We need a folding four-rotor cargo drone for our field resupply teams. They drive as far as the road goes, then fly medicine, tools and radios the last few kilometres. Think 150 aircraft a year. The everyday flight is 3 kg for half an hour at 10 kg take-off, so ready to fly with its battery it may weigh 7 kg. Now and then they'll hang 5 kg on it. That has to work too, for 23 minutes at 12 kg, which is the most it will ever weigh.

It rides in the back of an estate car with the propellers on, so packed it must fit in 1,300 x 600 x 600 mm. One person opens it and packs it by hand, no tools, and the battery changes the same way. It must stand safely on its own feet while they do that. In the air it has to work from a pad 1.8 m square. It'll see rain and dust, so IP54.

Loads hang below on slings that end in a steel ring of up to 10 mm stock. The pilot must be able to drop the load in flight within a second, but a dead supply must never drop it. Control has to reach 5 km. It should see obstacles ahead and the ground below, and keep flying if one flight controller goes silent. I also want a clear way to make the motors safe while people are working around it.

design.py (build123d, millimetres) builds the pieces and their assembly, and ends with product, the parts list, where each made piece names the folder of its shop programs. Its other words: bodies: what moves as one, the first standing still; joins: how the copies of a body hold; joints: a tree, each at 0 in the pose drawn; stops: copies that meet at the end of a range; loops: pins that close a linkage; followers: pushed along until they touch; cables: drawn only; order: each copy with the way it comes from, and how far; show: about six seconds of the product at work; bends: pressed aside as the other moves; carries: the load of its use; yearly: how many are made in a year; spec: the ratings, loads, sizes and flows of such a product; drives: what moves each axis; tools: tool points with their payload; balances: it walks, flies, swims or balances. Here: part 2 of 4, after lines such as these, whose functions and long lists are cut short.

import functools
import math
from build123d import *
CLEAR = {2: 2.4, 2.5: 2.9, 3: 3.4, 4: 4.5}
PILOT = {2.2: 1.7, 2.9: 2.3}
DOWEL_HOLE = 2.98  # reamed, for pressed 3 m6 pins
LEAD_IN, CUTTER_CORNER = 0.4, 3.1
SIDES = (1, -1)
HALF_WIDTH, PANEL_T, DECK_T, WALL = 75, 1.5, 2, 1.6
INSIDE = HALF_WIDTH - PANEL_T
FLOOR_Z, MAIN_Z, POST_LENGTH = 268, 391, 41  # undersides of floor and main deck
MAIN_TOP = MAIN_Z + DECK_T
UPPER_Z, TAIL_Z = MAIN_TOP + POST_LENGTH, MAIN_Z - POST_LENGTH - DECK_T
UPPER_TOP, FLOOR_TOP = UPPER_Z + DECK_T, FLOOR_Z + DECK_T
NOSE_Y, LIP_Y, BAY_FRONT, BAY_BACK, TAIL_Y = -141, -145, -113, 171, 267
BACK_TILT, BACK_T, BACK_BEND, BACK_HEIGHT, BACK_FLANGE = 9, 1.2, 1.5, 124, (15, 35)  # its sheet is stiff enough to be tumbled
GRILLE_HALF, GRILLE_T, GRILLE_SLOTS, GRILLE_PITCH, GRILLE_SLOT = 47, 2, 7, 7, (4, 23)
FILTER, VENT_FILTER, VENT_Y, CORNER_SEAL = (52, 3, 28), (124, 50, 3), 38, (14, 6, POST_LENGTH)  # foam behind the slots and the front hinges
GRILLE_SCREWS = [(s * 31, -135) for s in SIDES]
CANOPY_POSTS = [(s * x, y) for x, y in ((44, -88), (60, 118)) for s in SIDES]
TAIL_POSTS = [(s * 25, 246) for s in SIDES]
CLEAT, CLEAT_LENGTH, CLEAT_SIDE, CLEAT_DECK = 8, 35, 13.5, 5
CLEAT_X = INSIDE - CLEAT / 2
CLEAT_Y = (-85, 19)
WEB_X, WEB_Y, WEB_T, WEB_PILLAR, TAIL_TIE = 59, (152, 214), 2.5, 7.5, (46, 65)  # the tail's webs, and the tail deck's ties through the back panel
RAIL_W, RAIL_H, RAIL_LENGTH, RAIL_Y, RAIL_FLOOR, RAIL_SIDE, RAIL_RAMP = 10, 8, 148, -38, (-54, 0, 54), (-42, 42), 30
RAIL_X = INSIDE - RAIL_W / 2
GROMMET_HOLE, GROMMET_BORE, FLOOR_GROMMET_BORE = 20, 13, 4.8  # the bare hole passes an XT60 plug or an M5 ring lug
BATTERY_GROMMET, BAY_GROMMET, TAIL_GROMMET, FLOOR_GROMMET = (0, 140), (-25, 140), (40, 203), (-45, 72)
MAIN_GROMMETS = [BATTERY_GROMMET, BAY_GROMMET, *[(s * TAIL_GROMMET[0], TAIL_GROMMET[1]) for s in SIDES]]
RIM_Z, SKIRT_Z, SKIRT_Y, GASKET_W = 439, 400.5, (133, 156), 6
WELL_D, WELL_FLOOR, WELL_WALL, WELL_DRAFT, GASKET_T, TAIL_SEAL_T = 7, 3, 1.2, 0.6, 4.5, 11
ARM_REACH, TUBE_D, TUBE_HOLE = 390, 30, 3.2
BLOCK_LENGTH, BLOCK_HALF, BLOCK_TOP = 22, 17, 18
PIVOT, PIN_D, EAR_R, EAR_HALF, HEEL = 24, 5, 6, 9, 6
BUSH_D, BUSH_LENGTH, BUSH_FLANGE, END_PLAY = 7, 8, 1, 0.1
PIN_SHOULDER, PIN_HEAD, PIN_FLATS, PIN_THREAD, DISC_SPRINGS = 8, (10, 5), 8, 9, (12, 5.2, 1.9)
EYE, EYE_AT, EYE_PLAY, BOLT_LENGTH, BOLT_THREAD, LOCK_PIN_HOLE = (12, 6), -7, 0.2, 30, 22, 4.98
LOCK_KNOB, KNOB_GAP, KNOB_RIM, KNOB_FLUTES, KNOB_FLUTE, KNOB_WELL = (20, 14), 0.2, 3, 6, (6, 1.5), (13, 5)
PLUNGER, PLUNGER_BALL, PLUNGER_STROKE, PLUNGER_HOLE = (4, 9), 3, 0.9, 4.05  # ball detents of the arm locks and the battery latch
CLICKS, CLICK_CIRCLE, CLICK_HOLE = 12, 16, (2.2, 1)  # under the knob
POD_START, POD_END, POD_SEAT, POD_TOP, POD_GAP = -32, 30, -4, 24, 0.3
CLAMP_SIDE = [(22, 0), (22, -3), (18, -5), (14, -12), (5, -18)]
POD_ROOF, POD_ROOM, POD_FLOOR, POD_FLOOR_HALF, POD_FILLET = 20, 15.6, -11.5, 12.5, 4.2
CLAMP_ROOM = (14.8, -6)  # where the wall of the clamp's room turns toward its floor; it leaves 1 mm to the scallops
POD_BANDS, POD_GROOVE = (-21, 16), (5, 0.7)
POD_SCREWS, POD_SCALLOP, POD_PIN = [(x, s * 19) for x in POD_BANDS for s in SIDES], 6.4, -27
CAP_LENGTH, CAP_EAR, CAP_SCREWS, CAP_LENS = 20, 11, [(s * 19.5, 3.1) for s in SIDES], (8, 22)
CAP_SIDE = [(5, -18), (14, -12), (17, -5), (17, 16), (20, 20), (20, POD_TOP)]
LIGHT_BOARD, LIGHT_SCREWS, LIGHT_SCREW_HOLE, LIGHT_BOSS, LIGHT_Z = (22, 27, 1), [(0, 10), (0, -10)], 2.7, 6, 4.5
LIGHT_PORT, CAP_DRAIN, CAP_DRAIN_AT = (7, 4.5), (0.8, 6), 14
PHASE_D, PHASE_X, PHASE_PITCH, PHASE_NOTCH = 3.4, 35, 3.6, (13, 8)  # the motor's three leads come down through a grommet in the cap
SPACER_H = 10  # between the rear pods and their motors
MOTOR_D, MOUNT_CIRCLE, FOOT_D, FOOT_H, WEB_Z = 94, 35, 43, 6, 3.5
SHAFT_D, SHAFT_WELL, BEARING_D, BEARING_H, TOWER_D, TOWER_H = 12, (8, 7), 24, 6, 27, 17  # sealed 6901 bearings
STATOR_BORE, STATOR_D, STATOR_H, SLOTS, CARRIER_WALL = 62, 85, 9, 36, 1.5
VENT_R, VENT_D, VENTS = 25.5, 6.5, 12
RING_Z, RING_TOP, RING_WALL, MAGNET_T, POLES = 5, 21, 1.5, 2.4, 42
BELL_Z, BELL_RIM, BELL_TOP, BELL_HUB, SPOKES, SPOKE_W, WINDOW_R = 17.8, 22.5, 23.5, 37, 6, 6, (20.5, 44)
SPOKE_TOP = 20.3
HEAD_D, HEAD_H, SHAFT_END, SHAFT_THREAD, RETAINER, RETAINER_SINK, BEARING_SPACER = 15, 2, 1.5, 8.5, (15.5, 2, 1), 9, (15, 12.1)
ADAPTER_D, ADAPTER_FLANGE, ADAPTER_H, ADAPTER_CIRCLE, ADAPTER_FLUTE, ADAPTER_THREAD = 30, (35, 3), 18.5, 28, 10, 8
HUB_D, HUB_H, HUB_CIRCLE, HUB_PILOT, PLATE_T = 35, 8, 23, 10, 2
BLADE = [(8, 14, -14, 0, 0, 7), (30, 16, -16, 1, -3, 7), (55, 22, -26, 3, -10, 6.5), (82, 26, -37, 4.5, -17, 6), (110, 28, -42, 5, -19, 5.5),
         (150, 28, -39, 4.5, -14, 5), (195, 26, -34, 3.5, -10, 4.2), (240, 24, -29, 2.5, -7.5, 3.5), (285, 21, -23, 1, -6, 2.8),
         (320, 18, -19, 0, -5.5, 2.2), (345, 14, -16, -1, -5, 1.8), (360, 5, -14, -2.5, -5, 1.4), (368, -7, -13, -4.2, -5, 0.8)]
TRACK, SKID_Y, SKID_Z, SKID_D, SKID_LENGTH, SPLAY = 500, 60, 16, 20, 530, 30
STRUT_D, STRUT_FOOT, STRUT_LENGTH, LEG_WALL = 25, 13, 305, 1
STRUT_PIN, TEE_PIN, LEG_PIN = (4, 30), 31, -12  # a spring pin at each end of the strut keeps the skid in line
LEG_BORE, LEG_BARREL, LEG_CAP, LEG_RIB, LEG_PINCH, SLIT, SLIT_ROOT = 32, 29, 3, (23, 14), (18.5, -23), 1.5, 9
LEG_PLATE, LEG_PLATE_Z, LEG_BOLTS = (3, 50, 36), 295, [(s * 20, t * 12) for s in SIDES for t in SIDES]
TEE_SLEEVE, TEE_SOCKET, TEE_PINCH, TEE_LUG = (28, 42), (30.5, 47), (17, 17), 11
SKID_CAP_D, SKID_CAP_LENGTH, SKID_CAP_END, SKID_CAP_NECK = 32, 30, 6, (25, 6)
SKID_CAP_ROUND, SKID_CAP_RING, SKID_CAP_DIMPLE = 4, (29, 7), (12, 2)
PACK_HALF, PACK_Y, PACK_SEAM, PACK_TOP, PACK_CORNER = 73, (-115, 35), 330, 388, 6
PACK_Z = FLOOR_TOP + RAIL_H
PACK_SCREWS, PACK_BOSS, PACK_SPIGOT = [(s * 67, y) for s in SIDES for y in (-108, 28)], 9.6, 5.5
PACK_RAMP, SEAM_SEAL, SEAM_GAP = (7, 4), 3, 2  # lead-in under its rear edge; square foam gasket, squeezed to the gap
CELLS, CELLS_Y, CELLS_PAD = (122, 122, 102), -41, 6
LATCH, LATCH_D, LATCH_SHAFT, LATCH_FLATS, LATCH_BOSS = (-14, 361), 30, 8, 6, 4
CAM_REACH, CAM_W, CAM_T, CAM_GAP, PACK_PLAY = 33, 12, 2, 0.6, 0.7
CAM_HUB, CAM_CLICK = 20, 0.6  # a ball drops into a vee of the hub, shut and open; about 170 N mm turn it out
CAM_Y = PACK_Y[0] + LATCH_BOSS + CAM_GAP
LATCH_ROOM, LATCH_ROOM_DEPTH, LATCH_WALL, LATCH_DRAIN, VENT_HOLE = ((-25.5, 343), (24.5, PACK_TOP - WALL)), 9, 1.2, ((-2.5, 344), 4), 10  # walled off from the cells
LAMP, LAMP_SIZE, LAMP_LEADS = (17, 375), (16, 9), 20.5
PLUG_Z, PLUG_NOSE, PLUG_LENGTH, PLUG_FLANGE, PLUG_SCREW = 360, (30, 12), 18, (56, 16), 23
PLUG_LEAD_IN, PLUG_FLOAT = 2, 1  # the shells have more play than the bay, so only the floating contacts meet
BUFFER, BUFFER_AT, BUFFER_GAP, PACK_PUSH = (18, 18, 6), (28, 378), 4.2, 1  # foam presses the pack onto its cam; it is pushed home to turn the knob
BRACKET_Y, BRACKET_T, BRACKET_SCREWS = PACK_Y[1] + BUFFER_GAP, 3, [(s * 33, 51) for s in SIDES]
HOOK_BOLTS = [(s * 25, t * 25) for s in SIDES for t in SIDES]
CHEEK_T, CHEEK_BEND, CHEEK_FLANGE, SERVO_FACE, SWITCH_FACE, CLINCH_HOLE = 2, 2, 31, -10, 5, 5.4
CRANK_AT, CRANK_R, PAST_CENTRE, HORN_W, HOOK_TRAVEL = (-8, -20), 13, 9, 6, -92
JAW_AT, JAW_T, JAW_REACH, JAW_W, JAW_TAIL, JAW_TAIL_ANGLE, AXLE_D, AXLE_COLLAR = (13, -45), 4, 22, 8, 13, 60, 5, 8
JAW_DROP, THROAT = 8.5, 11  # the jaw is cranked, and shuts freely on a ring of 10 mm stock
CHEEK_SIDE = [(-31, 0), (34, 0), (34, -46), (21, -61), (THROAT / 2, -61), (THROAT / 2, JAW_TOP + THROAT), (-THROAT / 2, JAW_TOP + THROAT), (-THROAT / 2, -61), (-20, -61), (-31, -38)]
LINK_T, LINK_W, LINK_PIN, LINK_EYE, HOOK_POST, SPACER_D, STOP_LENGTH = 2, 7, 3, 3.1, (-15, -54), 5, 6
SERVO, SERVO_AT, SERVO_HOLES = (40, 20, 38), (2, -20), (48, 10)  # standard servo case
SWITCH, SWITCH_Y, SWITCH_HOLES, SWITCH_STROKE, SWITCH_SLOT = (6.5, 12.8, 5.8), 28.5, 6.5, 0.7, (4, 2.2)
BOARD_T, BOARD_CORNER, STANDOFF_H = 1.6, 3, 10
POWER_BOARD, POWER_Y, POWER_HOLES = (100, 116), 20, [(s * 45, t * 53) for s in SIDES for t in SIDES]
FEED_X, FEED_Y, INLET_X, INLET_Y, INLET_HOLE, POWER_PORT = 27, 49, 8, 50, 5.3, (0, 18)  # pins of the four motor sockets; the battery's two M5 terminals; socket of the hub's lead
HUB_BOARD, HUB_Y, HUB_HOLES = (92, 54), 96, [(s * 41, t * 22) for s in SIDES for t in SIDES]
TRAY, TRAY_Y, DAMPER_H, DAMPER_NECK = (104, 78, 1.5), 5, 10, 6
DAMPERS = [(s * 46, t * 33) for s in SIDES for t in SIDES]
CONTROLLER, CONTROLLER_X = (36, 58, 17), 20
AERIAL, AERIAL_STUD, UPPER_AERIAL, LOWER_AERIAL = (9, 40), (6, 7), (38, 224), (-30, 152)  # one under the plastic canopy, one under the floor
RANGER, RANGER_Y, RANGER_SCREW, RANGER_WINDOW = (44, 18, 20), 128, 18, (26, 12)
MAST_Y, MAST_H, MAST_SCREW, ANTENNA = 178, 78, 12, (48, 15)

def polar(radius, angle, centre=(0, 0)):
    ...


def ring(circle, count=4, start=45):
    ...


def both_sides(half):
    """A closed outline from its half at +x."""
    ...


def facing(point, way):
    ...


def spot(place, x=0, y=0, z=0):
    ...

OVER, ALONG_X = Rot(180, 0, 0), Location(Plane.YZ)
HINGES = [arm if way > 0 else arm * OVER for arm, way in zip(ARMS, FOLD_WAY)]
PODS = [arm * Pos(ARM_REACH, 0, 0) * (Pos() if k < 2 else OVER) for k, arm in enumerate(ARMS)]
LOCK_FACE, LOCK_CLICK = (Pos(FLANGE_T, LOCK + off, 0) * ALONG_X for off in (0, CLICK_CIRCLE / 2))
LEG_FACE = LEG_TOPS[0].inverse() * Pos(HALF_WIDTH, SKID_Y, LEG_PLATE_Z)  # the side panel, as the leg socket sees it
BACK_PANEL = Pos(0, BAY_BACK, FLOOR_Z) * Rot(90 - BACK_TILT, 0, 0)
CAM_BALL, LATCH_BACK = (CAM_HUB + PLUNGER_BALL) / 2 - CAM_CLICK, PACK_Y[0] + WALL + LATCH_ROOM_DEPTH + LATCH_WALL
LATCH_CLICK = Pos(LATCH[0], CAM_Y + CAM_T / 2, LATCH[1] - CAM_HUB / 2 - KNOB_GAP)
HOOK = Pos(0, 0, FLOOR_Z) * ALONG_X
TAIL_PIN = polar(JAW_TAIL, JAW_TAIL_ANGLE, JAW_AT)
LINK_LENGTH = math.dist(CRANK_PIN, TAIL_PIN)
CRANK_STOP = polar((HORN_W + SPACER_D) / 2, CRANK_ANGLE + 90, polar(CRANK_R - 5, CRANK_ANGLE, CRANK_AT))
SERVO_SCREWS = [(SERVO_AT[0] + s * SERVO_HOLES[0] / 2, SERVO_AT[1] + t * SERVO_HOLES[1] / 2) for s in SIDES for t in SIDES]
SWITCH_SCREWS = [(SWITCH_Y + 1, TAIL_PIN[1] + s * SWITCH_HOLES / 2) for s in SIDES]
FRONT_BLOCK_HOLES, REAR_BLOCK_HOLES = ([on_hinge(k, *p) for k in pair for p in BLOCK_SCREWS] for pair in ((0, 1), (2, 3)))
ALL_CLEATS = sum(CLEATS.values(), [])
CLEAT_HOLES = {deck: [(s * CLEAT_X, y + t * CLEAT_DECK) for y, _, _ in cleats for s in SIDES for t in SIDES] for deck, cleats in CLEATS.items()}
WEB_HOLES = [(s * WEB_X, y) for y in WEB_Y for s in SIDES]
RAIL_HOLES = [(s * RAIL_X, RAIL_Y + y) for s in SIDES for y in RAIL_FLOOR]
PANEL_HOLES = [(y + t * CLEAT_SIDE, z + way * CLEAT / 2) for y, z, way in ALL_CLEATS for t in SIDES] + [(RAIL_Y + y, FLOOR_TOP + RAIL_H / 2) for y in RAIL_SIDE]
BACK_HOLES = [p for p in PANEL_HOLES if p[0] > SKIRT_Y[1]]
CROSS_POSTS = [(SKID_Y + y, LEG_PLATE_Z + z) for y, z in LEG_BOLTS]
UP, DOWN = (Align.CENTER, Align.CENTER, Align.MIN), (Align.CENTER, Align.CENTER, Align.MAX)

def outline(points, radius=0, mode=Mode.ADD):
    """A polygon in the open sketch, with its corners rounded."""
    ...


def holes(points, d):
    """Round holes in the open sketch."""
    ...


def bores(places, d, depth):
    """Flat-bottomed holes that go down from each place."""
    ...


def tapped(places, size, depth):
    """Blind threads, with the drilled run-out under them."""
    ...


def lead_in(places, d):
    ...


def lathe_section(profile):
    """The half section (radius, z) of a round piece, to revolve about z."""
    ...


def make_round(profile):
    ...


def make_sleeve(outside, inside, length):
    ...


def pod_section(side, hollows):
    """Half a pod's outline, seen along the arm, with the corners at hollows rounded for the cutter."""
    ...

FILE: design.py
def groove_floor():
    """The clamp's keel and the two facets beside it, sunk by a groove's depth."""
    corner, keel = (Vector(point) for point in CLAMP_SIDE[-2:])
    beyond = 2 * corner - keel
    with BuildSketch() as floor:
        outline(both_sides([(beyond.X, POD_TOP), (beyond.X, beyond.Y), CLAMP_SIDE[-1]]))
        offset(amount=-POD_GROOVE[1], kind=Kind.INTERSECTION)
    return floor.sketch


def make_pod_clamp():
    with BuildPart() as clamp:
        extrude(pod_section(CLAMP_SIDE, (2,)), amount=POD_END - POD_START)
        bores([Pos(POD_SEAT, 0, 0) * ALONG_X], TUBE_D, POD_SEAT - POD_START)
        with BuildSketch(Plane.YZ.offset(POD_SEAT)):
            outline(both_sides([(CLAMP_ROOM[0], 6), CLAMP_ROOM, (POD_FLOOR_HALF, POD_FLOOR)]), POD_FILLET)
        extrude(amount=POD_END - POD_SEAT, mode=Mode.SUBTRACT)
        with BuildSketch(*[Plane.YZ.offset(x) for x in POD_BANDS]):
            Rectangle(2 * TUBE_D, 2 * TUBE_D)
            add(groove_floor(), mode=Mode.SUBTRACT)
        extrude(amount=POD_GROOVE[0] / 2, both=True, mode=Mode.SUBTRACT)
        bores([(x, y, 0) for x, y in POD_SCREWS], CLEAR[3], 20)
        bores([(x, y, CLAMP_SIDE[1][1]) for x, y in POD_SCREWS], POD_SCALLOP, 20)
        bores([(POD_PIN, 0, 0)], DOWEL_HOLE, 20)
    return clamp.part


def make_pod_cap(lowest):
    """Translucent cover of the navigation light: z along the arm, y toward the motor. The pod drains through its wall at y = lowest."""
    with BuildPart() as cap:
        with BuildSketch() as shield:
            outline(both_sides(CAP_SIDE))
        extrude(amount=CAP_LENGTH)
        chamfer(cap.edges().group_by(Axis.Z)[-1], 1)
        with BuildSketch():
            for y, z in CAP_SCREWS:
                with Locations((y - math.copysign(0.8, y), z)):
                    RectangleRounded(7.6, 6, 1.5)
        extrude(amount=CAP_EAR)
        with BuildSketch(Plane.XY.offset(CAP_LENGTH)):
            with Locations((0, 2)):
                RectangleRounded(*CAP_LENS, 2)
        extrude(amount=1)
        with BuildSketch():
            add(shield.sketch)
            offset(amount=-WALL, kind=Kind.INTERSECTION)
        extrude(amount=CAP_LENGTH - WALL, mode=Mode.SUBTRACT)
        bosses = [Pos(x, LIGHT_Z + y, CAP_LENGTH - WALL - LIGHT_BOSS) for x, y in LIGHT_SCREWS]
        with Locations(*bosses):
            Cylinder(2.5, LIGHT_BOSS, align=UP)
        bores([boss * OVER for boss in bosses], PILOT[2.2], LIGHT_BOSS + 0.3)
        bores([(y, z, CAP_EAR) for y, z in CAP_SCREWS], CLEAR[2.5], CAP_EAR)
        with Locations((0, POD_TOP, 0)):
            Box(PHASE_NOTCH[0], 2 * WALL, PHASE_NOTCH[1], align=UP, mode=Mode.SUBTRACT)
        with Locations((0, lowest, CAP_DRAIN_AT)):
            Box(CAP_DRAIN[0], 2 * WALL, CAP_DRAIN[1], mode=Mode.SUBTRACT)
    return cap.part


def make_front_cap():
    return make_pod_cap(CAP_SIDE[0][1])


def make_rear_cap():
    return make_pod_cap(POD_TOP)


# ---------------------------------------------------------------- motors
SEAT_R, RING_R = BEARING_D / 2 - 0.005, MOTOR_D / 2 - RING_WALL
STATOR_TOP = FOOT_H + STATOR_H
MOTOR_BASE = [(SEAT_R + LEAD_IN, 0), (FOOT_D / 2, 0), (FOOT_D / 2, WEB_Z), (STATOR_BORE / 2 + 1, WEB_Z), (STATOR_BORE / 2 + 1, FOOT_H), (STATOR_BORE / 2 - 0.02, FOOT_H),
              (STATOR_BORE / 2 - 0.02, STATOR_TOP - LEAD_IN), (STATOR_BORE / 2 - LEAD_IN, STATOR_TOP), (TOWER_D / 2, STATOR_TOP), (TOWER_D / 2, TOWER_H),
              (SEAT_R + LEAD_IN, TOWER_H), (SEAT_R, TOWER_H - LEAD_IN), (SEAT_R, TOWER_H - BEARING_H), (SEAT_R - 1.2, TOWER_H - BEARING_H),
              (SEAT_R - 1.2, BEARING_H), (SEAT_R, BEARING_H), (SEAT_R, LEAD_IN)]
MOTOR_BELL = [(SHAFT_D / 2, TOWER_H), (7.8, TOWER_H), (7.8, BELL_Z), (RING_R - 0.3, BELL_Z), (RING_R - 0.02, BELL_Z + 0.3), (RING_R - 0.02, RING_TOP), (MOTOR_D / 2, RING_TOP),
              (MOTOR_D / 2, BELL_RIM), (BELL_HUB / 2 + 1, BELL_RIM), (BELL_HUB / 2, BELL_TOP), (SHAFT_D / 2 + LEAD_IN, BELL_TOP), (SHAFT_D / 2, BELL_TOP - LEAD_IN)]
JOURNAL_R, PRESS_R, SHAFT_TOP = SHAFT_D / 2 - 0.006, SHAFT_D / 2 + 0.03, BELL_TOP + HEAD_H  # the journal is g6: the inner rings slide on
MOTOR_SHAFT = [(0, SHAFT_END), (JOURNAL_R - LEAD_IN, SHAFT_END), (JOURNAL_R, SHAFT_END + LEAD_IN), (JOURNAL_R, TOWER_H), (PRESS_R, TOWER_H + 0.5), (PRESS_R, BELL_TOP),
               (HEAD_D / 2 - 0.02, BELL_TOP), (HEAD_D / 2 - 0.02, SHAFT_TOP - LEAD_IN), (HEAD_D / 2 - LEAD_IN, SHAFT_TOP), (0, SHAFT_TOP)]
SINK_DEPTH = (RETAINER_SINK - CLEAR[4]) / 2
SHAFT_RETAINER = [(RETAINER_SINK / 2, -RETAINER[1]), (RETAINER[0] / 2, -RETAINER[1]), (RETAINER[0] / 2, 0), (SHAFT_D / 2 - 0.03, 0), (SHAFT_D / 2 - 0.03, RETAINER[2] - 0.3),
                  (SHAFT_D / 2 - 0.33, RETAINER[2]), (CLEAR[4] / 2, RETAINER[2]), (CLEAR[4] / 2, SINK_DEPTH - RETAINER[1])]
LAND_H = TOWER_H - 2 * BEARING_H
PROP_ADAPTER = [(HEAD_D / 2 + LEAD_IN, 0), (ADAPTER_FLANGE[0] / 2, 0), (ADAPTER_FLANGE[0] / 2, ADAPTER_FLANGE[1]), (ADAPTER_D / 2, ADAPTER_FLANGE[1]),
                (ADAPTER_D / 2, ADAPTER_H), (HUB_PILOT / 2 - 0.03, ADAPTER_H), (HUB_PILOT / 2 - 0.03, ADAPTER_H + 4.5), (HUB_PILOT / 2 - 0.5, ADAPTER_H + 5),
                (0, ADAPTER_H + 5), (0, ADAPTER_H - 3), (HEAD_D / 2, ADAPTER_H - 3), (HEAD_D / 2, LEAD_IN)]
PROP_PLATE = [(0, 0), (ADAPTER_D / 2, 0), (ADAPTER_D / 2, PLATE_T - LEAD_IN), (ADAPTER_D / 2 - LEAD_IN, PLATE_T), (0, PLATE_T)]
MOTOR_SPACER = [(14, 0), (FOOT_D / 2, 0), (FOOT_D / 2, SPACER_H), (14, SPACER_H)]


def make_motor_base():
    with BuildPart() as base:
        revolve(lathe_section(MOTOR_BASE), Axis.Z)
        with BuildSketch(Plane.XY.offset(FOOT_H)):
            Circle(STATOR_BORE / 2 - CARRIER_WALL)
            Circle(TOWER_D / 2, mode=Mode.SUBTRACT)
        extrude(amount=STATOR_H, mode=Mode.SUBTRACT)
        bores([(x, y, FOOT_H) for x, y in ring(MOUNT_CIRCLE)], 4, FOOT_H)
        bores([(x, y, FOOT_H) for x, y in ring(2 * VENT_R, VENTS, 0)], VENT_D, FOOT_H)
    return base.part


def bell_windows():
    with BuildSketch() as windows:
        Circle(WINDOW_R[1])
        Circle(WINDOW_R[0], mode=Mode.SUBTRACT)
        with PolarLocations(MOTOR_D / 4, SPOKES):
            Rectangle(MOTOR_D / 2, SPOKE_W, mode=Mode.SUBTRACT)
        fillet(windows.vertices(), 3.5)
    return windows.sketch


def make_motor_bell():
    with BuildPart() as bell:
        revolve(lathe_section(MOTOR_BELL), Axis.Z)
        with BuildSketch(Plane.XY.offset(SPOKE_TOP)):  # the spokes lie sunk between hub and rim
            Circle(WINDOW_R[1])
            Circle(WINDOW_R[0], mode=Mode.SUBTRACT)
        extrude(amount=BELL_TOP, mode=Mode.SUBTRACT)
        extrude(bell_windows(), amount=BELL_TOP, mode=Mode.SUBTRACT)
        bores([(x, y, BELL_TOP) for x, y in ring(ADAPTER_CIRCLE, start=0)], 3, BELL_TOP)
    return bell.part


def make_motor_shaft():
    with BuildPart() as shaft:
        revolve(lathe_section(MOTOR_SHAFT), Axis.Z)
        bores([(0, 0, SHAFT_TOP)], *SHAFT_WELL)
        tapped([Pos(0, 0, SHAFT_END) * OVER], 4, SHAFT_THREAD)
    return shaft.part


def make_shaft_retainer():
    return make_round(SHAFT_RETAINER)


def make_bearing_spacer():
    return make_sleeve(*BEARING_SPACER, LAND_H)


def make_prop_adapter():
    with BuildPart() as adapter:
        revolve(lathe_section(PROP_ADAPTER), Axis.Z)
        bores([(x, y, ADAPTER_H) for x, y in ring(ADAPTER_CIRCLE, start=0)], ADAPTER_FLUTE, ADAPTER_H - ADAPTER_FLANGE[1])
        bores([(x, y, ADAPTER_H) for x, y in ring(ADAPTER_CIRCLE, start=0)], CLEAR[3], ADAPTER_H)
        tapped([(x, y, ADAPTER_H) for x, y in ring(HUB_CIRCLE)], 3, ADAPTER_THREAD)
    return adapter.part


def make_prop_plate():
    with BuildPart() as plate:
        revolve(lathe_section(PROP_PLATE), Axis.Z)
        bores([(x, y, PLATE_T) for x, y in ring(HUB_CIRCLE)], CLEAR[3], PLATE_T)
    return plate.part


def make_motor_spacer():
    with BuildPart() as spacer:
        revolve(lathe_section(MOTOR_SPACER), Axis.Z)
        bores([(x, y, SPACER_H) for x, y in ring(MOUNT_CIRCLE)], CLEAR[4], SPACER_H)
    return spacer.part


def make_stator_core():
    with BuildPart() as core:
        with BuildSketch(Plane.XY.offset(FOOT_H)):
            Circle(STATOR_BORE / 2 + 2)
            Circle(STATOR_BORE / 2, mode=Mode.SUBTRACT)
            with PolarLocations(STATOR_D / 2 - 5.1, SLOTS):
                Rectangle(10, 2.4)
        extrude(amount=STATOR_H)
    return core.part


def make_winding():
    inner, outer = STATOR_BORE / 2 + 2.2, STATOR_D / 2 - 1
    core = make_stator_core()
    with BuildPart() as winding:
        with BuildSketch(Plane.XY.offset(FOOT_H - 2)):
            Circle(outer)
            Circle(inner, mode=Mode.SUBTRACT)
            with PolarLocations(outer, SLOTS, 180 / SLOTS):
                Rectangle(2 * (outer - inner - 1), 1, mode=Mode.SUBTRACT)
        extrude(amount=STATOR_H + 4)
        add(core, mode=Mode.SUBTRACT)
    return winding.part


def make_magnet_ring():
    with BuildPart() as magnets:
        with BuildSketch(Plane.XY.offset(RING_Z)):
            Circle(MOTOR_D / 2)
            Circle(RING_R, mode=Mode.SUBTRACT)
        extrude(amount=RING_TOP - RING_Z)
        with BuildSketch(Plane.XY.offset(FOOT_H - 1)):
            with PolarLocations(RING_R - MAGNET_T / 2 + 0.05, POLES):
                Rectangle(MAGNET_T + 0.1, 5)
        extrude(amount=STATOR_H + 2)
    return magnets.part


def blade_section(radius, lead, trail, lead_z, trail_z, thickness):
    """A cambered aerofoil, which fills out to an oval at the hub."""
    nose, tail, oval = Vector(radius, lead, lead_z), Vector(radius, trail, trail_z), max(0, 1 - radius / 80)
    stations = [(1 - math.cos(k * math.pi / 8)) / 2 for k in range(9)]
    half = [thickness * (oval * math.sqrt(s * (1 - s)) + (1 - oval) * 1.25 * math.sqrt(s) * (1 - s) ** 0.85) for s in stations]
    line = [nose + (tail - nose) * s + Vector(0, 0, (1 - oval) * 0.12 * (lead - trail) * s * (1 - s)) for s in stations]
    return Wire([Edge.make_spline([p + Vector(0, 0, side * h) for p, h in zip(line, half)], parameters=list(range(9))) for side in SIDES])


@functools.cache
def make_propeller(clockwise):
    blade = Solid.make_loft([blade_section(*row) for row in BLADE])
    blade = blade.mirror(Plane.XZ) if clockwise else blade
    with BuildPart() as propeller:
        Cylinder(HUB_D / 2, HUB_H)
        with PolarLocations(0, 2):
            add(blade)
        bores([(0, 0, HUB_H / 2)], HUB_PILOT, HUB_H)
        bores([(x, y, HUB_H / 2) for x, y in ring(HUB_CIRCLE)], 3.2, HUB_H)
    return propeller.part


# ---------------------------------------------------------------- landing gear: z up the strut
def make_leg_socket():
    r, (plate_t, _, plate_h) = LEG_BARREL / 2, LEG_PLATE
    corner = lambda x, z: (spot(LEG_FACE, x, 0, z).X, spot(LEG_FACE, x, 0, z).Z)
    with BuildPart() as socket:
        with BuildSketch(Plane.XY.offset(-LEG_BORE)) as barrel:
            Circle(r)
            with Locations((LEG_RIB[0] / 2, 0)):
                Rectangle(*LEG_RIB)
            fillet([v for v in barrel.vertices() if abs(math.hypot(v.X, v.Y) - r) < 0.01 and abs(v.Y) > 1], POD_FILLET)
        extrude(amount=LEG_BORE + LEG_CAP + CUTTER_CORNER)
        with BuildSketch(Plane.XZ):
            outline([(0, -LEG_BORE), (0, LEG_CAP + CUTTER_CORNER), corner(plate_t, plate_h / 2), corner(0, plate_h / 2), corner(0, -plate_h / 2), (-r, -LEG_BORE)])
        extrude(amount=r, both=True)
        with BuildSketch(Plane.XZ):  # the barrel's top runs into the web with the cutter's radius
            outline([(0, LEG_CAP), (40, LEG_CAP), (40, 40), (0, 40)], CUTTER_CORNER)
        extrude(amount=r, both=True, mode=Mode.SUBTRACT)
        with Locations(LEG_FACE * Pos(plate_t / 2, 0, 0)):
            Box(*LEG_PLATE)
        mouth = Pos(0, 0, -LEG_BORE) * OVER
        bores([mouth], STRUT_D, LEG_BORE)
        lead_in([mouth], STRUT_D)
        with Locations((LEG_RIB[0], 0, -LEG_BORE)):
            Box(2 * (LEG_RIB[0] - SLIT_ROOT), SLIT, LEG_BORE + LEG_CAP, align=UP, mode=Mode.SUBTRACT)
        bores([leg_pinch()], 4, LEG_RIB[1])
        bores([leg_pinch()], CLEAR[4], LEG_RIB[1] / 2)
        bores(leg_bolts(), CLEAR[4], plate_t)
        bores([strut_pins()[1]], *STRUT_PIN)
    return socket.part


def leg_pinch():
    return facing((LEG_PINCH[0], LEG_RIB[1] / 2, LEG_PINCH[1]), (0, 1, 0))


def leg_bolts():
    return [LEG_FACE * Pos(LEG_PLATE[0], y, z) * ALONG_X for y, z in LEG_BOLTS]


def strut_pins():
    """Where the pins go in: across the tee, and along the aircraft through the leg socket, each in that piece's frame."""
    return facing((STRUT_PIN[1] / 2, 0, TEE_PIN), (1, 0, 0)), facing((0, STRUT_PIN[1] / 2, LEG_PIN), (0, 1, 0))


def make_strut():
    lower, upper = strut_pins()
    with BuildPart() as strut:
        add(make_sleeve(STRUT_D, STRUT_D - 2 * LEG_WALL, STRUT_LENGTH))
        bores([Pos(0, 0, -STRUT_FOOT) * lower, Pos(0, 0, STRUT_LENGTH) * upper], *STRUT_PIN)
    return strut.part


def make_skid():
    return make_sleeve(SKID_D, SKID_D - 2 * LEG_WALL, SKID_LENGTH)


def make_tee():
    with BuildPart() as tee:
        Cylinder(TEE_SLEEVE[0] / 2, TEE_SLEEVE[1], rotation=(90, 0, 0))
        with Locations((0, 0, 3)):
            Cone(TEE_SLEEVE[0] / 2 - 1, TEE_SOCKET[0] / 2, 9, align=UP)
        with Locations((0, 0, 12)):
            Cylinder(TEE_SOCKET[0] / 2, TEE_SOCKET[1] - 12, align=UP)
        with BuildSketch(Plane.YZ):
            outline(both_sides([(TEE_SLEEVE[1] / 2 - 0.5, 8), (TEE_PINCH[0] + 4.5, 13), (TEE_PINCH[0] + 4.5, 21), (13, 38)]), 2)
        extrude(amount=TEE_LUG / 2, both=True)
        with BuildSketch(*[Plane(place) for place in tee_screws(-1)]):
            Circle(4.4)
        extrude(amount=2.5)
        Cylinder(SKID_D / 2, 60, rotation=(90, 0, 0), mode=Mode.SUBTRACT)
        bores([(0, 0, TEE_SOCKET[1])], STRUT_D, TEE_SOCKET[1] - STRUT_FOOT)
        lead_in([(0, 0, TEE_SOCKET[1])], STRUT_D)
        Box(SLIT, 60, 60, align=UP, mode=Mode.SUBTRACT)
        bores([strut_pins()[0] * Pos(0, 0, 1)], STRUT_PIN[0], STRUT_PIN[1] + 2)
        bores(tee_screws(1), CLEAR[3], TEE_LUG)
        bores([place * Pos(0, 0, 12) for place in tee_screws(1)], 7, 12)
        with BuildSketch(*[Plane(place) for place in tee_screws(-1)]):  # pockets that hold the M3 nuts
            RegularPolygon(5.8 / 2, 6, major_radius=False)
        extrude(amount=12, mode=Mode.SUBTRACT)
    return tee.part


def tee_screws(side):
    return [facing((side * TEE_LUG / 2, s * TEE_PINCH[0], TEE_PINCH[1]), (side, 0, 0)) for s in SIDES]


def make_skid_cap():
    """Rubber foot, 0.4 tight on the skid, and widest at its outer end; z = 0 is the tube's end."""
    mouth, (neck_d, neck), (ring_d, ring_w), (dimple_d, dimple) = SKID_CAP_END - SKID_CAP_LENGTH, SKID_CAP_NECK, SKID_CAP_RING, SKID_CAP_DIMPLE
    r, step, shoulder, bore, draft = SKID_CAP_D / 2, mouth + neck, mouth + neck + ring_w, SKID_D / 2 - 0.2, 0.2
    with BuildPart() as cap:
        with BuildSketch(Plane.XZ) as half:
            outline([(0, 0), (bore, 0), (bore, mouth), (neck_d / 2 - draft, mouth), (neck_d / 2, step), (ring_d / 2 - draft, step + 1), (ring_d / 2, shoulder),
                     (r - draft, shoulder + 1), (r, SKID_CAP_END - SKID_CAP_ROUND), (r, SKID_CAP_END), (dimple_d / 2, SKID_CAP_END),
                     (dimple_d / 2 - dimple, SKID_CAP_END - dimple), (0, SKID_CAP_END - dimple)])
            fillet(half.vertices().group_by(Axis.Y)[-1].sort_by(Axis.X)[-1], SKID_CAP_ROUND - 0.1)
        revolve(axis=Axis.Z)
    return cap.part


# ---------------------------------------------------------------- battery
def pack_plan(inset):
    with BuildSketch() as plan:
        with Locations((0, sum(PACK_Y) / 2)):
            RectangleRounded(2 * (PACK_HALF - inset), PACK_Y[1] - PACK_Y[0] - 2 * inset, PACK_CORNER - inset)
    return plan.sketch


def pack_slab(inset, z0, z1, mode=Mode.ADD):
    extrude(Pos(0, 0, z0) * pack_plan(inset), amount=z1 - z0, mode=mode)


def pack_ramp(z, inset=0):
    """The plane of the lead-in that rises from height z to the pack's rear face."""
    return Plane(Pos(0, PACK_Y[1] - PACK_RAMP[0], z) * Rot(math.degrees(math.atan2(PACK_RAMP[1], PACK_RAMP[0])), 0, 0)).offset(inset)


def seam_plan(inset):
    """The band inside the wall where the gasket lies, with a pad at each screw."""
    with BuildSketch() as band:
        add(pack_plan(inset))
        add(pack_plan(WALL + SEAM_SEAL), mode=Mode.SUBTRACT)
        with Locations(*PACK_SCREWS):
            Circle(PACK_BOSS / 2)
        add(pack_plan(inset), mode=Mode.INTERSECT)
    return band.sketch


def make_battery_tub():
    keel, foot, ledge = INSIDE - RAIL_W - PACK_PLAY, PACK_Z - RAIL_H + 1, PACK_SEAM - SEAM_GAP
    with BuildPart() as room:
        pack_slab(WALL, PACK_Z + WALL, PACK_SEAM)
        split(bisect_by=pack_ramp(PACK_Z, WALL))
        with Locations(*[(x, y, PACK_Z) for x, y in PACK_SCREWS]):
            Cylinder(PACK_BOSS / 2, ledge - PACK_Z, align=UP, mode=Mode.SUBTRACT)
    with BuildPart() as tub:
        pack_slab(0, PACK_Z, PACK_SEAM)
        chamfer(tub.edges().group_by(Axis.Z)[-1], 0.5)
        split(bisect_by=pack_ramp(PACK_Z))
        with BuildSketch(Plane.XY.offset(foot)):  # apron and keels, which run between the rails
            outline(both_sides([(keel, PACK_Y[0]), (keel, PACK_Y[1] - 8), (keel - 1.5, PACK_Y[1]), (keel - 2.5, PACK_Y[1]), (keel - 2.5, PACK_Y[0] + 2)]))
        extrude(amount=PACK_Z + PACK_RAMP[1] - foot)
        split(bisect_by=pack_ramp(foot))
        add(room.part, mode=Mode.SUBTRACT)
        with BuildSketch(Plane.XY.offset(PACK_Z + WALL)):  # kerb round the cells
            with Locations((0, CELLS_Y)):
                Rectangle(CELLS[0] + 3.6, CELLS[1] + 3.6)
                Rectangle(CELLS[0] + 0.6, CELLS[1] + 0.6, mode=Mode.SUBTRACT)
        extrude(amount=8)
        extrude(Pos(0, 0, ledge) * seam_plan(WALL), amount=-WALL)
        with Locations(*[(x, y, ledge) for x, y in PACK_SCREWS]):
            Cylinder(PACK_SPIGOT / 2, SEAM_GAP, align=UP)
        bores([(x, y, PACK_SEAM) for x, y in PACK_SCREWS], PILOT[2.9], 12)
    return tub.part


def make_battery_gasket():
    with BuildPart() as gasket:
        with BuildSketch():
            add(seam_plan(WALL + 0.1))
            holes(PACK_SCREWS, PACK_SPIGOT)
        extrude(amount=SEAM_SEAL)
    return gasket.part


def make_battery_lid():
    with BuildPart() as lid:
        pack_slab(0, PACK_SEAM, PACK_TOP)
        chamfer(lid.edges().group_by(Axis.Z)[0], 0.5)
        pack_slab(WALL, PACK_SEAM, PACK_TOP - WALL, Mode.SUBTRACT)
        extrude(Pos(0, 0, PACK_SEAM) * seam_plan(WALL), amount=WALL)
        for y in (PACK_Y[0] + WALL + SEAM_SEAL + 1, PACK_Y[1] - WALL - SEAM_SEAL - 1):  # tongues that locate it in the tub
            with Locations((0, y, PACK_SEAM + WALL)):
                Box(80, 1.4, 6, align=DOWN)
                Box(80, 2.2, WALL, align=DOWN)
        with Locations(*[(s * 24, sum(PACK_Y) / 2, PACK_TOP) for s in SIDES]):  # skids under the main deck
            Box(3, 140, MAIN_Z - PACK_TOP - PACK_PLAY, align=UP)
        with Locations(*[(x, y, PACK_SEAM) for x, y in PACK_SCREWS]):
            Cylinder(PACK_BOSS / 2, PACK_TOP - PACK_SEAM, align=UP)
        bores([(x, y, PACK_TOP) for x, y in PACK_SCREWS], 6.4, PACK_TOP - PACK_SEAM - WELL_FLOOR)
        bores([(x, y, PACK_TOP) for x, y in PACK_SCREWS], CLEAR[3], PACK_TOP - PACK_SEAM)
        front, ((left, low), (right, high)) = Plane.XZ.offset(-PACK_Y[0]), LATCH_ROOM
        for more, mode in ((LATCH_WALL, Mode.ADD), (0, Mode.SUBTRACT)):  # the latch's room, which rain may enter
            with Locations(((left + right) / 2, PACK_Y[0] + WALL, high)):
                Box(right - left + 2 * more, LATCH_ROOM_DEPTH + more, high - low + more, align=(Align.CENTER, Align.MIN, Align.MAX), mode=mode)
        with Locations((LATCH[0], PACK_Y[0] + WALL, low)):  # holds the plunger
            Box(7, 7.5, LATCH_CLICK.position.Z - low - 0.5, align=(Align.CENTER, Align.MIN, Align.MIN))
        bores([LATCH_CLICK], PLUNGER_HOLE + 0.05, PLUNGER[1] + LATCH_WALL)
        bores([facing((LATCH[0], LATCH_BACK, LATCH[1]), (0, 1, 0))], VENT_HOLE, LATCH_WALL)  # for the driver; then the vent covers it
        bores([facing((LAMP_LEADS, LATCH_BACK, LAMP[1]), (0, 1, 0))], 2.8, LATCH_WALL)  # the lamp's leads, sealed in with silicone
        bores([facing((LATCH_DRAIN[0][0], PACK_Y[0], LATCH_DRAIN[0][1]), (0, -1, 0))], LATCH_DRAIN[1], WALL)
        with BuildSketch(front):
            with Locations(LATCH):
                Circle(9)
        extrude(amount=-LATCH_BOSS)
        with BuildSketch(front):  # the open cam lies on this stop
            with Locations((LATCH[0] + 22, LATCH[1] - CAM_W / 2 - 1.5)):
                Rectangle(8, 3)
        extrude(amount=-LATCH_BOSS - CAM_GAP - CAM_T)
        with BuildSketch(front):
            with Locations(LATCH):
                Circle(LATCH_SHAFT / 2 + 0.15)
            with Locations(LAMP):
                Ellipse(LAMP_SIZE[0] / 2 - 1, LAMP_SIZE[1] / 2 - 1)
        extrude(amount=-LATCH_BOSS, mode=Mode.SUBTRACT)
        with Locations((LATCH[0] + 18 - CAM_W / 2, CAM_Y + CAM_T / 2, PACK_TOP - WALL)):  # the cam's way out; its end is the shut stop
            Box(36, CAM_T + 0.8, WALL, align=UP, mode=Mode.SUBTRACT)
        extrude(plug_cutout(PACK_Y[1], 0.3), amount=WALL, mode=Mode.SUBTRACT)
        bores(plug_screws(), CLEAR[3], WALL)
    return lid.part


def plug_cutout(y, play):
    with BuildSketch(Plane.XZ.offset(-y)) as cutout:
        with Locations((0, PLUG_Z)):
            Rectangle(PLUG_NOSE[0] + 2 * play, PLUG_NOSE[1] + 2 * play)
    return cutout.sketch


def plug_screws():
    return [facing((s * PLUG_SCREW, PACK_Y[1], PLUG_Z), (0, 1, 0)) for s in SIDES]


def socket_screws():
    return [facing((s * 10, BRACKET_Y, PLUG_Z + 13), (0, -1, 0)) for s in SIDES]


def make_socket_bracket():
    """Hangs the battery socket under the main deck, and stops the battery"""
    with BuildPart() as bracket:
        with Locations((0, BRACKET_Y + BRACKET_T / 2, MAIN_Z)):
            Box(74, BRACKET_T, MAIN_Z - PLUG_Z + 13, align=DOWN)
        for x, y in BRACKET_SCREWS:
            with BuildSketch(Plane.YZ.offset(x)):
                stop = PACK_Y[1] + PACK_PUSH
                outline([(BRACKET_Y, MAIN_Z), (y + 8, MAIN_Z), (y + 8, MAIN_Z - 10), (BRACKET_Y + BRACKET_T, PLUG_Z - 13), (stop, PLUG_Z - 13), (stop, PLUG_Z), (BRACKET_Y, PLUG_Z)])
            extrude(amount=4, both=True)
        extrude(plug_cutout(BRACKET_Y + BRACKET_T, PLUG_FLOAT + 0.5), amount=BRACKET_T, mode=Mode.SUBTRACT)
        bores(socket_screws(), CLEAR[3], BRACKET_T)
        bores([(x, y, MAIN_Z) for x, y in BRACKET_SCREWS], PILOT[2.9], 10)
    return bracket.part

def make_latch_knob():
    """z = 0 lies on the battery's face."""
    with BuildPart() as knob:
        Cylinder(LATCH_D / 2, 2.5, align=UP)
        with BuildSketch(Plane.YZ):
            outline(both_sides([(LATCH_D / 2 - 1, 2), (LATCH_D / 2 - 4, 11)]), 1.5)
        extrude(amount=2.5, both=True)
        Cylinder(LATCH_SHAFT / 2 - 0.1, LATCH_BOSS + CAM_GAP, align=DOWN)
        with BuildSketch():
            Circle(LATCH_SHAFT / 2 - 0.1)
            Rectangle(LATCH_FLATS - 0.1, LATCH_SHAFT, mode=Mode.INTERSECT)
        extrude(amount=-LATCH_BOSS - CAM_GAP - CAM_T)
        bores([Pos(0, 0, -LATCH_BOSS - CAM_GAP - CAM_T) * OVER], PILOT[2.9], 10)
    return knob.part


def make_latch_cam():
    with BuildPart() as cam:
        with BuildSketch() as key:
            Circle(LATCH_SHAFT / 2)
            Rectangle(LATCH_FLATS, LATCH_SHAFT, mode=Mode.INTERSECT)
        with BuildSketch():
            with Locations((0, (CAM_REACH - CAM_W / 2) / 2)):
                RectangleRounded(CAM_W, CAM_REACH + CAM_W / 2, 2)
            Circle(CAM_HUB / 2)
            with PolarLocations(CAM_BALL, 2, -90, 180):
                Rectangle(PLUNGER_BALL, PLUNGER_BALL, rotation=45, mode=Mode.SUBTRACT)
        extrude(amount=CAM_T)
        extrude(key.sketch, amount=CAM_T, mode=Mode.SUBTRACT)
    return cam.part


# ---------------------------------------------------------------- hook; x, y, z here are the aircraft's y, z, x
def cheek_plan(with_servo):
    with BuildSketch() as plan:
        outline(CHEEK_SIDE)
        fillet([v for v in plan.vertices() if v.Y < -1], 2.5)
        holes([JAW_AT, HOOK_POST], CLEAR[3])
        if with_servo:
            holes(SERVO_SCREWS, CLEAR[3])
            with Locations(SERVO_AT):
                Rectangle(SERVO[0] + 0.6, SERVO[1] + 0.6, mode=Mode.SUBTRACT)
        else:
            holes([CRANK_STOP], CLEAR[3])
            with Locations(*SWITCH_SCREWS):  # the switch is set against the shut jaw
                SlotOverall(*SWITCH_SLOT, mode=Mode.SUBTRACT)
    return plan.sketch


def make_cheek(face, way):
    """A bent cheek whose inner face is at z = face; its flange points along way."""
    reach, bend = CHEEK_FLANGE - abs(face), CHEEK_BEND + CHEEK_T
    with BuildPart() as cheek:
        with BuildSketch(Plane.YZ):
            with Locations((-60, face + way * 60)):
                RectangleRounded(120, 120, bend)
                RectangleRounded(120 - 2 * CHEEK_T, 120 - 2 * CHEEK_T, CHEEK_BEND, mode=Mode.SUBTRACT)
        extrude(amount=40, both=True)
        extrude(Pos(0, 0, face) * cheek_plan(way < 0), amount=way * reach, mode=Mode.INTERSECT)
        bores([facing((y, 0, x), (0, 1, 0)) for x, y in HOOK_BOLTS if x * way > 0], CLINCH_HOLE, CHEEK_T)  # for M4 clinch nuts
    return cheek.part


def make_servo_cheek():
    return make_cheek(SERVO_FACE, -1)


def make_switch_cheek():
    return make_cheek(SWITCH_FACE, 1)


def make_hook_jaw():
    with BuildPart() as jaw:
        with BuildSketch() as plan:
            Circle(AXLE_D / 2 + 3)
            neck, top, bottom = -AXLE_D / 2 - 3, JAW_W / 2 - JAW_DROP, -JAW_W / 2 - JAW_DROP
            outline([(-JAW_REACH, top), (-JAW_REACH, bottom), (JAW_W / 2, bottom), (JAW_W / 2, 1), (neck + 0.5, 1), (neck + 0.5, top)], 1.5)
            with Locations(polar(JAW_TAIL / 2, JAW_TAIL_ANGLE)):
                SlotCenterToCenter(JAW_TAIL, JAW_W, rotation=JAW_TAIL_ANGLE)
            holes([(0, 0)], AXLE_D)
            holes([polar(JAW_TAIL, JAW_TAIL_ANGLE)], DOWEL_HOLE)
        extrude(amount=JAW_T)
    return jaw.part


def make_hook_link():
    with BuildPart() as link:
        with BuildSketch():
            with Locations((LINK_LENGTH / 2, 0)):
                SlotCenterToCenter(LINK_LENGTH, LINK_W)
            holes([(0, 0), (LINK_LENGTH, 0)], LINK_EYE)
        extrude(amount=LINK_T)
    return link.part


AXLE_STEP, AXLE_LENGTH = -JAW_T / 2 - END_PLAY - SERVO_FACE, SWITCH_FACE - SERVO_FACE
HOOK_AXLE = [(1.5, 0), (AXLE_COLLAR / 2, 0), (AXLE_COLLAR / 2, AXLE_STEP), (AXLE_D / 2 - 0.025, AXLE_STEP), (AXLE_D / 2 - 0.025, AXLE_LENGTH - 0.3),
             (AXLE_D / 2 - 0.3, AXLE_LENGTH), (1.5, AXLE_LENGTH)]
HOOK_SPACER = (AXLE_COLLAR, AXLE_D + 0.1, SWITCH_FACE - JAW_T / 2 - END_PLAY)


def make_hook_axle():
    return make_round(HOOK_AXLE)


def make_hook_spacer():
    return make_sleeve(*HOOK_SPACER)


# ---------------------------------------------------------------- electronics
def make_tray():
    with BuildPart() as tray:
        with BuildSketch():
            RectangleRounded(*TRAY[:2], 6)
            holes(DAMPERS, DAMPER_NECK)
            with Locations(*[(s * CONTROLLER_X, 0) for s in SIDES]):
                RectangleRounded(16, 36, 5, mode=Mode.SUBTRACT)
        extrude(amount=TRAY[2])
    return tray.part


def make_antenna_mast():
    with BuildPart() as mast:
        with BuildSketch():
            SlotCenterToCenter(2 * MAST_SCREW, 12)
            holes([(s * MAST_SCREW, 0) for s in SIDES], PILOT[2.9])
        extrude(amount=8)
        Cylinder(6, MAST_H, align=UP)
        with Locations((0, 0, MAST_H)):
            Cylinder(16, 2, align=DOWN)
        bores([(0, 0, MAST_H)], 8, MAST_H)
    return mast.part


def make_board(size, thickness, points, hole):
    with BuildPart() as board:
        with BuildSketch():
            RectangleRounded(*size, BOARD_CORNER)
            holes(points, hole)
        extrude(amount=thickness)
    return board.part


def make_power_board():
    with BuildPart() as board:
        add(make_board(POWER_BOARD, BOARD_T, POWER_HOLES, 3.2))
        bores([(s * INLET_X, INLET_Y, BOARD_T) for s in SIDES], INLET_HOLE, BOARD_T)  # the terminal screws' tips pass through
    return board.part


def make_signal_hub():
    return make_board(HUB_BOARD, BOARD_T, HUB_HOLES, 3.2)


def make_light_board():
    return make_board(LIGHT_BOARD[:2], LIGHT_BOARD[2], LIGHT_SCREWS, LIGHT_SCREW_HOLE)


# ---------------------------------------------------------------- bought parts
def make_screw(d, length, head_d, head_h, round_by, key):
    with BuildPart() as screw:
        Cylinder(head_d / 2, head_h, align=UP)
        chamfer(screw.edges().sort_by(Axis.Z)[-1], round_by)
        Cylinder(d / 2, length, align=DOWN)
        with BuildSketch(Plane.XY.offset(head_h)):
            RegularPolygon(key / 2, 6, major_radius=False)
        extrude(amount=-0.55 * head_h, mode=Mode.SUBTRACT)
    return screw.part


@functools.cache
def button_screw(d, length):
    return make_screw(d, length, 1.9 * d, 0.55 * d, 0.38 * d, {3: 2, 4: 2.5}[d])


@functools.cache
def cap_screw(d, length):
    return make_screw(d, length, {2: 3.8, 2.5: 4.5, 3: 5.5, 4: 7}[d], d, 0.1 * d, {2: 1.5, 2.5: 2, 3: 2.5, 4: 3}[d])


@functools.cache
def tapping_screw(d, length):
    return make_screw(d, length, 1.9 * d, 0.83 * d, 0.33 * d, 0.7 * d)


def make_hexagon(flats, bore, height):
    with BuildPart() as hexagon:
        with BuildSketch():
            RegularPolygon(flats / 2, 6, major_radius=False)
            holes([(0, 0)], bore)
        extrude(amount=height)
    return hexagon.part


def make_sunk_screw():
    """M4 x 10; z = 0 is the top of its head."""
    with BuildPart() as screw:
        revolve(lathe_section([(0, 0), (4.48, 0), (2, -2.48), (2, -10), (0, -10)]), Axis.Z)
        with BuildSketch():
            RegularPolygon(2.5 / 2, 6, major_radius=False)
        extrude(amount=-1.7, mode=Mode.SUBTRACT)
    return screw.part


def make_lock_screw():
    """An eye bolt along z, about the middle of its eye; the pin lies along y."""
    with BuildPart() as screw:
        Sphere(EYE[0] / 2)
        Box(EYE[0], EYE[1], EYE[0], mode=Mode.INTERSECT)
        revolve(lathe_section([(0, 0), (2.5, 0), (2.5, BOLT_LENGTH - 0.6), (1.9, BOLT_LENGTH), (0, BOLT_LENGTH)]), Axis.Z)
        bores([facing((0, EYE[1] / 2, 0), (0, 1, 0))], 5.03, EYE[1])
    return screw.part


def make_plunger():
    """z = 0 is the face that its ball stands out of."""
    with BuildPart() as plunger:
        Cylinder(PLUNGER[0] / 2, PLUNGER[1], align=DOWN)
        bores([Pos()], PLUNGER_BALL + 0.05, PLUNGER_BALL + PLUNGER_STROKE)
    return plunger.part


def make_disc_springs():
    """Three, nested, as the nut presses them; the outer edge lies on z = 0."""
    (outside, inside, height), cone = DISC_SPRINGS, 0.1
    return make_round([(inside / 2, cone), (outside / 2 - 0.5, 0), (outside / 2, 0), (outside / 2, height - cone), (inside / 2 + 1, height), (inside / 2, height)])


def make_phase_grommet():
    """In the cap's frame; it slides into the notch, and the saddle shuts it in."""
    (width, depth), lip = PHASE_NOTCH, 1
    with BuildPart() as grommet:
        with Locations((0, POD_TOP - WALL / 2, 0)):
            Box(width, WALL, depth, align=UP)
        with Locations((0, POD_TOP + lip / 2, 0), (0, POD_TOP - WALL - lip / 2, 0)):
            Box(width + 2 * lip, lip, depth + lip, align=UP)
        bores([facing((k * PHASE_PITCH, POD_TOP + lip, PHASE_X - POD_END), (0, 1, 0)) for k in (-1, 0, 1)], PHASE_D, WALL + 2 * lip)
    return grommet.part


def make_aerial():
    """z = 0 lies on the deck, and its stud goes through."""
    (d, length), (stud_d, stud) = AERIAL, AERIAL_STUD
    return make_round([(0, -stud), (stud_d / 2, -stud), (stud_d / 2, 0), (d / 2 + 1, 0), (d / 2 + 1, 6), (d / 2, 7), (d / 2 - 0.5, length - 2), (d / 2 - 2, length), (0, length)])


def make_bush():
    return make_round([(PIN_D / 2 + 0.01, BUSH_FLANGE), (5.5, BUSH_FLANGE), (5.5, 0), (BUSH_D / 2, 0), (BUSH_D / 2, BUSH_FLANGE - BUSH_LENGTH), (PIN_D / 2 + 0.01, BUSH_FLANGE - BUSH_LENGTH)])


def make_grommet(bore):
    r, lip = GROMMET_HOLE / 2, GROMMET_HOLE / 2 + 1.5
    return make_round([(bore / 2, -1.5), (lip, -1.5), (lip, 0), (r, 0), (r, DECK_T), (lip, DECK_T), (lip, DECK_T + 1.5), (bore / 2, DECK_T + 1.5)])


def make_damper():
    r, top = DAMPER_NECK / 2, DAMPER_H + TRAY[2]
    return make_round([(1.5, -DECK_T - 1.2), (r + 0.8, -DECK_T - 1.2), (r + 0.8, -DECK_T), (r, -DECK_T), (r, 0), (r + 2, 0), (r + 3.5, 3), (r + 3.5, DAMPER_H - 3), (r + 2, DAMPER_H),
                       (r, DAMPER_H), (r, top), (r + 0.8, top), (r + 0.8, top + 1.2), (1.5, top + 1.2)])


def make_module(size, screws=0):
    """A cased unit on z = 0, with two M3 threads in its underside if screws gives their place."""
    with BuildPart() as module:
        with BuildSketch():
            RectangleRounded(*size[:2], 2.5)
        extrude(amount=size[2])
        chamfer(module.edges().group_by(Axis.Z)[-1], 1)
        if screws:
            bores([Pos(s * screws, 0, 0) * OVER for s in SIDES], 3, 8)
    return module.part


def make_flight_controller():
    with BuildPart() as controller:
        add(make_module(CONTROLLER))
        with Locations((0, CONTROLLER[1] / 2, 9)), GridLocations(10, 1, 3, 1):  # sockets, facing aft
            Box(8, 6, 4.5, mode=Mode.SUBTRACT)
    return controller.part


def make_rangefinder():
    with BuildPart() as ranger:
        add(make_module(RANGER, RANGER_SCREW))
        bores([Pos(s * 6, 0, 0) * OVER for s in SIDES], 9, 1)  # its two lenses
    return ranger.part


def make_cells():
    with BuildPart() as cells:
        Box(*CELLS, align=UP)
        with Locations((0, 0, CELLS[2])), GridLocations(CELLS[0] / 12, 1, 11, 1):  # twelve pouches
            Box(0.8, CELLS[1], 2, mode=Mode.SUBTRACT)
    return cells.part


def make_battery_plug():
    """z = 0 lies on the lid's inside; the nose points along z."""
    with BuildPart() as plug:
        Box(*PLUG_FLANGE, 7, align=DOWN)
        Box(*PLUG_NOSE, PLUG_LENGTH, align=UP)
        chamfer(plug.edges().group_by(Axis.Z)[-1], PLUG_LEAD_IN)
        bores([(s * PLUG_SCREW, 0, 0) for s in SIDES], 3, 7)
    return plug.part


def make_battery_socket():
    """z = 0 lies on the bracket's back."""
    with BuildPart() as socket:
        Box(PLUG_NOSE[0] + 6, PLUG_NOSE[1] + 6, 16, align=UP)
        with Locations((0, 13, 0)):
            Box(28, 8, 7, align=UP)
        Box(PLUG_NOSE[0] + 2 * PLUG_FLOAT, PLUG_NOSE[1] + 2 * PLUG_FLOAT, 11, align=UP, mode=Mode.SUBTRACT)
        bores([(s * 10, 13, 7) for s in SIDES], 3, 7)
    return socket.part


def make_lamp():
    with BuildPart() as lamp:
        with BuildSketch():
            Ellipse(LAMP_SIZE[0] / 2, LAMP_SIZE[1] / 2)
        extrude(amount=1.2)
        with BuildSketch():
            Ellipse(LAMP_SIZE[0] / 2 - 1.1, LAMP_SIZE[1] / 2 - 1.1)
        extrude(amount=-3.5)
    return lamp.part


def make_servo_case():
    """z = 0 is the face of its ears, on the cheek's outside."""
    with BuildPart() as case:
        with Locations((0, 0, 9)):
            Box(*SERVO, align=DOWN)
        Box(SERVO_HOLES[0] + 7, SERVO[1] - 2, 2.5, align=DOWN)
        bores([(x - SERVO_AT[0], y - SERVO_AT[1], 0) for x, y in SERVO_SCREWS], 4, 2.5)
        bores([(CRANK_AT[0] - SERVO_AT[0], 0, 9)], 6.05, 6)
    return case.part


def make_servo_horn():
    """The servo's output shaft with its horn, which is the hook's crank."""
    with BuildPart() as horn:
        with BuildSketch():
            with Locations((CRANK_R / 2, 0)):
                SlotCenterToCenter(CRANK_R, HORN_W)
            Circle(4.5)
            holes([(CRANK_R, 0)], LINK_PIN + 0.03)
        extrude(amount=JAW_T / 2, both=True)
        Cylinder(3, 9, align=DOWN)
    return horn.part


def make_microswitch():
    with BuildPart() as switch:
        Box(*SWITCH, align=DOWN)
        bores([(1, s * SWITCH_HOLES / 2, 0) for s in SIDES], 2.1, SWITCH[2])
        bores([facing((-SWITCH[0] / 2, 0, -4), (-1, 0, 0))], 2.05, 3)
    return switch.part


def make_switch_button():
    """As the shut jaw presses it in."""
    with BuildPart() as button:
        with Locations(facing((TAIL_PIN[0] + JAW_W / 2 - SWITCH_Y, 0, -4), (1, 0, 0))):
            Cylinder(1, 4.2, align=UP)
    return button.part


def make_push_switch():
    return make_round([(0, -17), (2, -17), (2, -13), (4.4, -13), (4.4, -9), (5, -9), (5, 0), (6.5, 0), (6.5, 1), (5.5, 2), (4, 2), (4, 3), (0, 3)])


# ---------------------------------------------------------------- where the copies go
def up_at(points, z):
    return [Pos(x, y, z) for x, y in points]


def down_at(points, z):
    return [Pos(x, y, z) * OVER for x, y in points]


def outboard(points, x):
    return [facing((s * x, y, z), (s, 0, 0)) for s in SIDES for y, z in points]


def each(frames, *places):
    return [frame * place for frame in frames for place in places]


FRONT_FACE = Pos(0, PACK_Y[0], 0) * Location(Plane.XZ)  # the battery's face: x, height, and z forward
KNOB = FRONT_FACE * Pos(*LATCH, 0)
AFT = Location(Plane((0, 0, 0), x_dir=(-1, 0, 0), z_dir=(0, 1, 0)))
CAPS = each(PODS, Pos(POD_END, 0, 0) * ALONG_X)
LIGHT_FACE = CAP_LENGTH - WALL - LIGHT_BOSS - LIGHT_BOARD[2]
PINS = [hinge * Pos(0, PIVOT, 0) * (OVER if k % 2 else Pos()) * Pos(0, 0, BLOCK_TOP) for k, hinge in enumerate(HINGES)]  # the rear pair stand head down
CLICK_RISE = KNOB_GAP - math.sqrt(PLUNGER_BALL ** 2 - CLICK_HOLE[0] ** 2) / 2  # the ball's centre, as it lies in a hole of the knob
LATCH_RISE = CAM_HUB / 2 + KNOB_GAP - CAM_BALL
BALLS = each(HINGES, LOCK_CLICK * Pos(0, 0, CLICK_RISE)) + [LATCH_CLICK * Pos(0, 0, LATCH_RISE)]
POWER_Z, HUB_BOARD_Z, TRAY_Z = MAIN_TOP + STANDOFF_H, UPPER_TOP + STANDOFF_H, UPPER_TOP + DAMPER_H
CAM_BACK = -LATCH_BOSS - CAM_GAP - CAM_T
SWITCH_AT = HOOK * Pos(SWITCH_Y, TAIL_PIN[1], SWITCH_FACE)

at = {
    "Main deck": [Pos(0, 0, MAIN_Z)], "Upper deck": [Pos(0, 0, UPPER_Z)], "Tail deck": [Pos(0, 0, TAIL_Z)], "Floor": [Pos(0, 0, FLOOR_Z)],
    "Side panel": [Pos(x, 0, 0) * ALONG_X for x in (INSIDE, -HALF_WIDTH)],
    "Back panel": [BACK_PANEL], "Grille": [Pos(0, 0, MAIN_TOP)], "Air filter": [Pos(0, NOSE_Y + GRILLE_T + FILTER[1] / 2, MAIN_TOP + POST_LENGTH / 2)],
    "Vent filter": [BACK_PANEL * Pos(0, VENT_Y, BACK_T + VENT_FILTER[2] / 2)],
    "Corner seal": up_at([(s * (INSIDE - CORNER_SEAL[0] / 2), CLEAT_Y[0] - (CLEAT_LENGTH + CORNER_SEAL[1]) / 2) for s in SIDES], MAIN_TOP),
    "Tail cover": [Pos()], "Canopy": [Pos()], "Tail web": [Pos(WEB_X, 0, TAIL_Z + DECK_T), Pos(-WEB_X, 0, MAIN_Z) * Rot(0, 180, 0)],
    "Canopy gasket": [Pos(0, 0, UPPER_TOP)], "Tail seal": [Pos(0, 0, MAIN_TOP)],
    "Step seal": [Pos(s * (HALF_WIDTH - 2.5) - GASKET_W / 2, 0, 0) * ALONG_X for s in SIDES],
    "Post": up_at(CANOPY_POSTS, MAIN_TOP) + up_at(TAIL_POSTS, TAIL_Z + DECK_T),
    "Cross post": [Pos(-INSIDE, y, z) * ALONG_X for y, z in CROSS_POSTS],
    "Cleat": [Pos(s * CLEAT_X, y, z + way * CLEAT / 2) for y, z, way in ALL_CLEATS for s in SIDES],
    "Battery rail": [Pos(s * RAIL_X, RAIL_Y, FLOOR_TOP + RAIL_H / 2) for s in SIDES],
    "Grommet": up_at(MAIN_GROMMETS, MAIN_Z), "Floor grommet": up_at([FLOOR_GROMMET], FLOOR_Z),
    "Deck screw": (down_at(FRONT_BLOCK_HOLES + CANOPY_POSTS + CLEAT_HOLES["main"][:8], MAIN_Z)
                   + up_at(REAR_BLOCK_HOLES + TAIL_POSTS + CLEAT_HOLES["main"][8:], MAIN_TOP)),
    "Upper deck screw": up_at(FRONT_BLOCK_HOLES + CLEAT_HOLES["upper"], UPPER_TOP),
    "Tail deck screw": down_at(REAR_BLOCK_HOLES + CLEAT_HOLES["tail"], TAIL_Z),
    "Web screw": up_at(WEB_HOLES, MAIN_TOP) + down_at(WEB_HOLES[:2], TAIL_Z),
    "Floor screw": down_at(RAIL_HOLES + CLEAT_HOLES["floor"], FLOOR_Z),
    "Panel screw": outboard([p for p in PANEL_HOLES if p not in BACK_HOLES], HALF_WIDTH),
    "Back panel screw": outboard(BACK_HOLES, HALF_WIDTH + BACK_T),
    "Grille screw": down_at(GRILLE_SCREWS, MAIN_Z) + up_at(GRILLE_SCREWS, UPPER_TOP),
    "Tail screw": down_at(WEB_HOLES[2:], TAIL_Z - WELL_FLOOR),
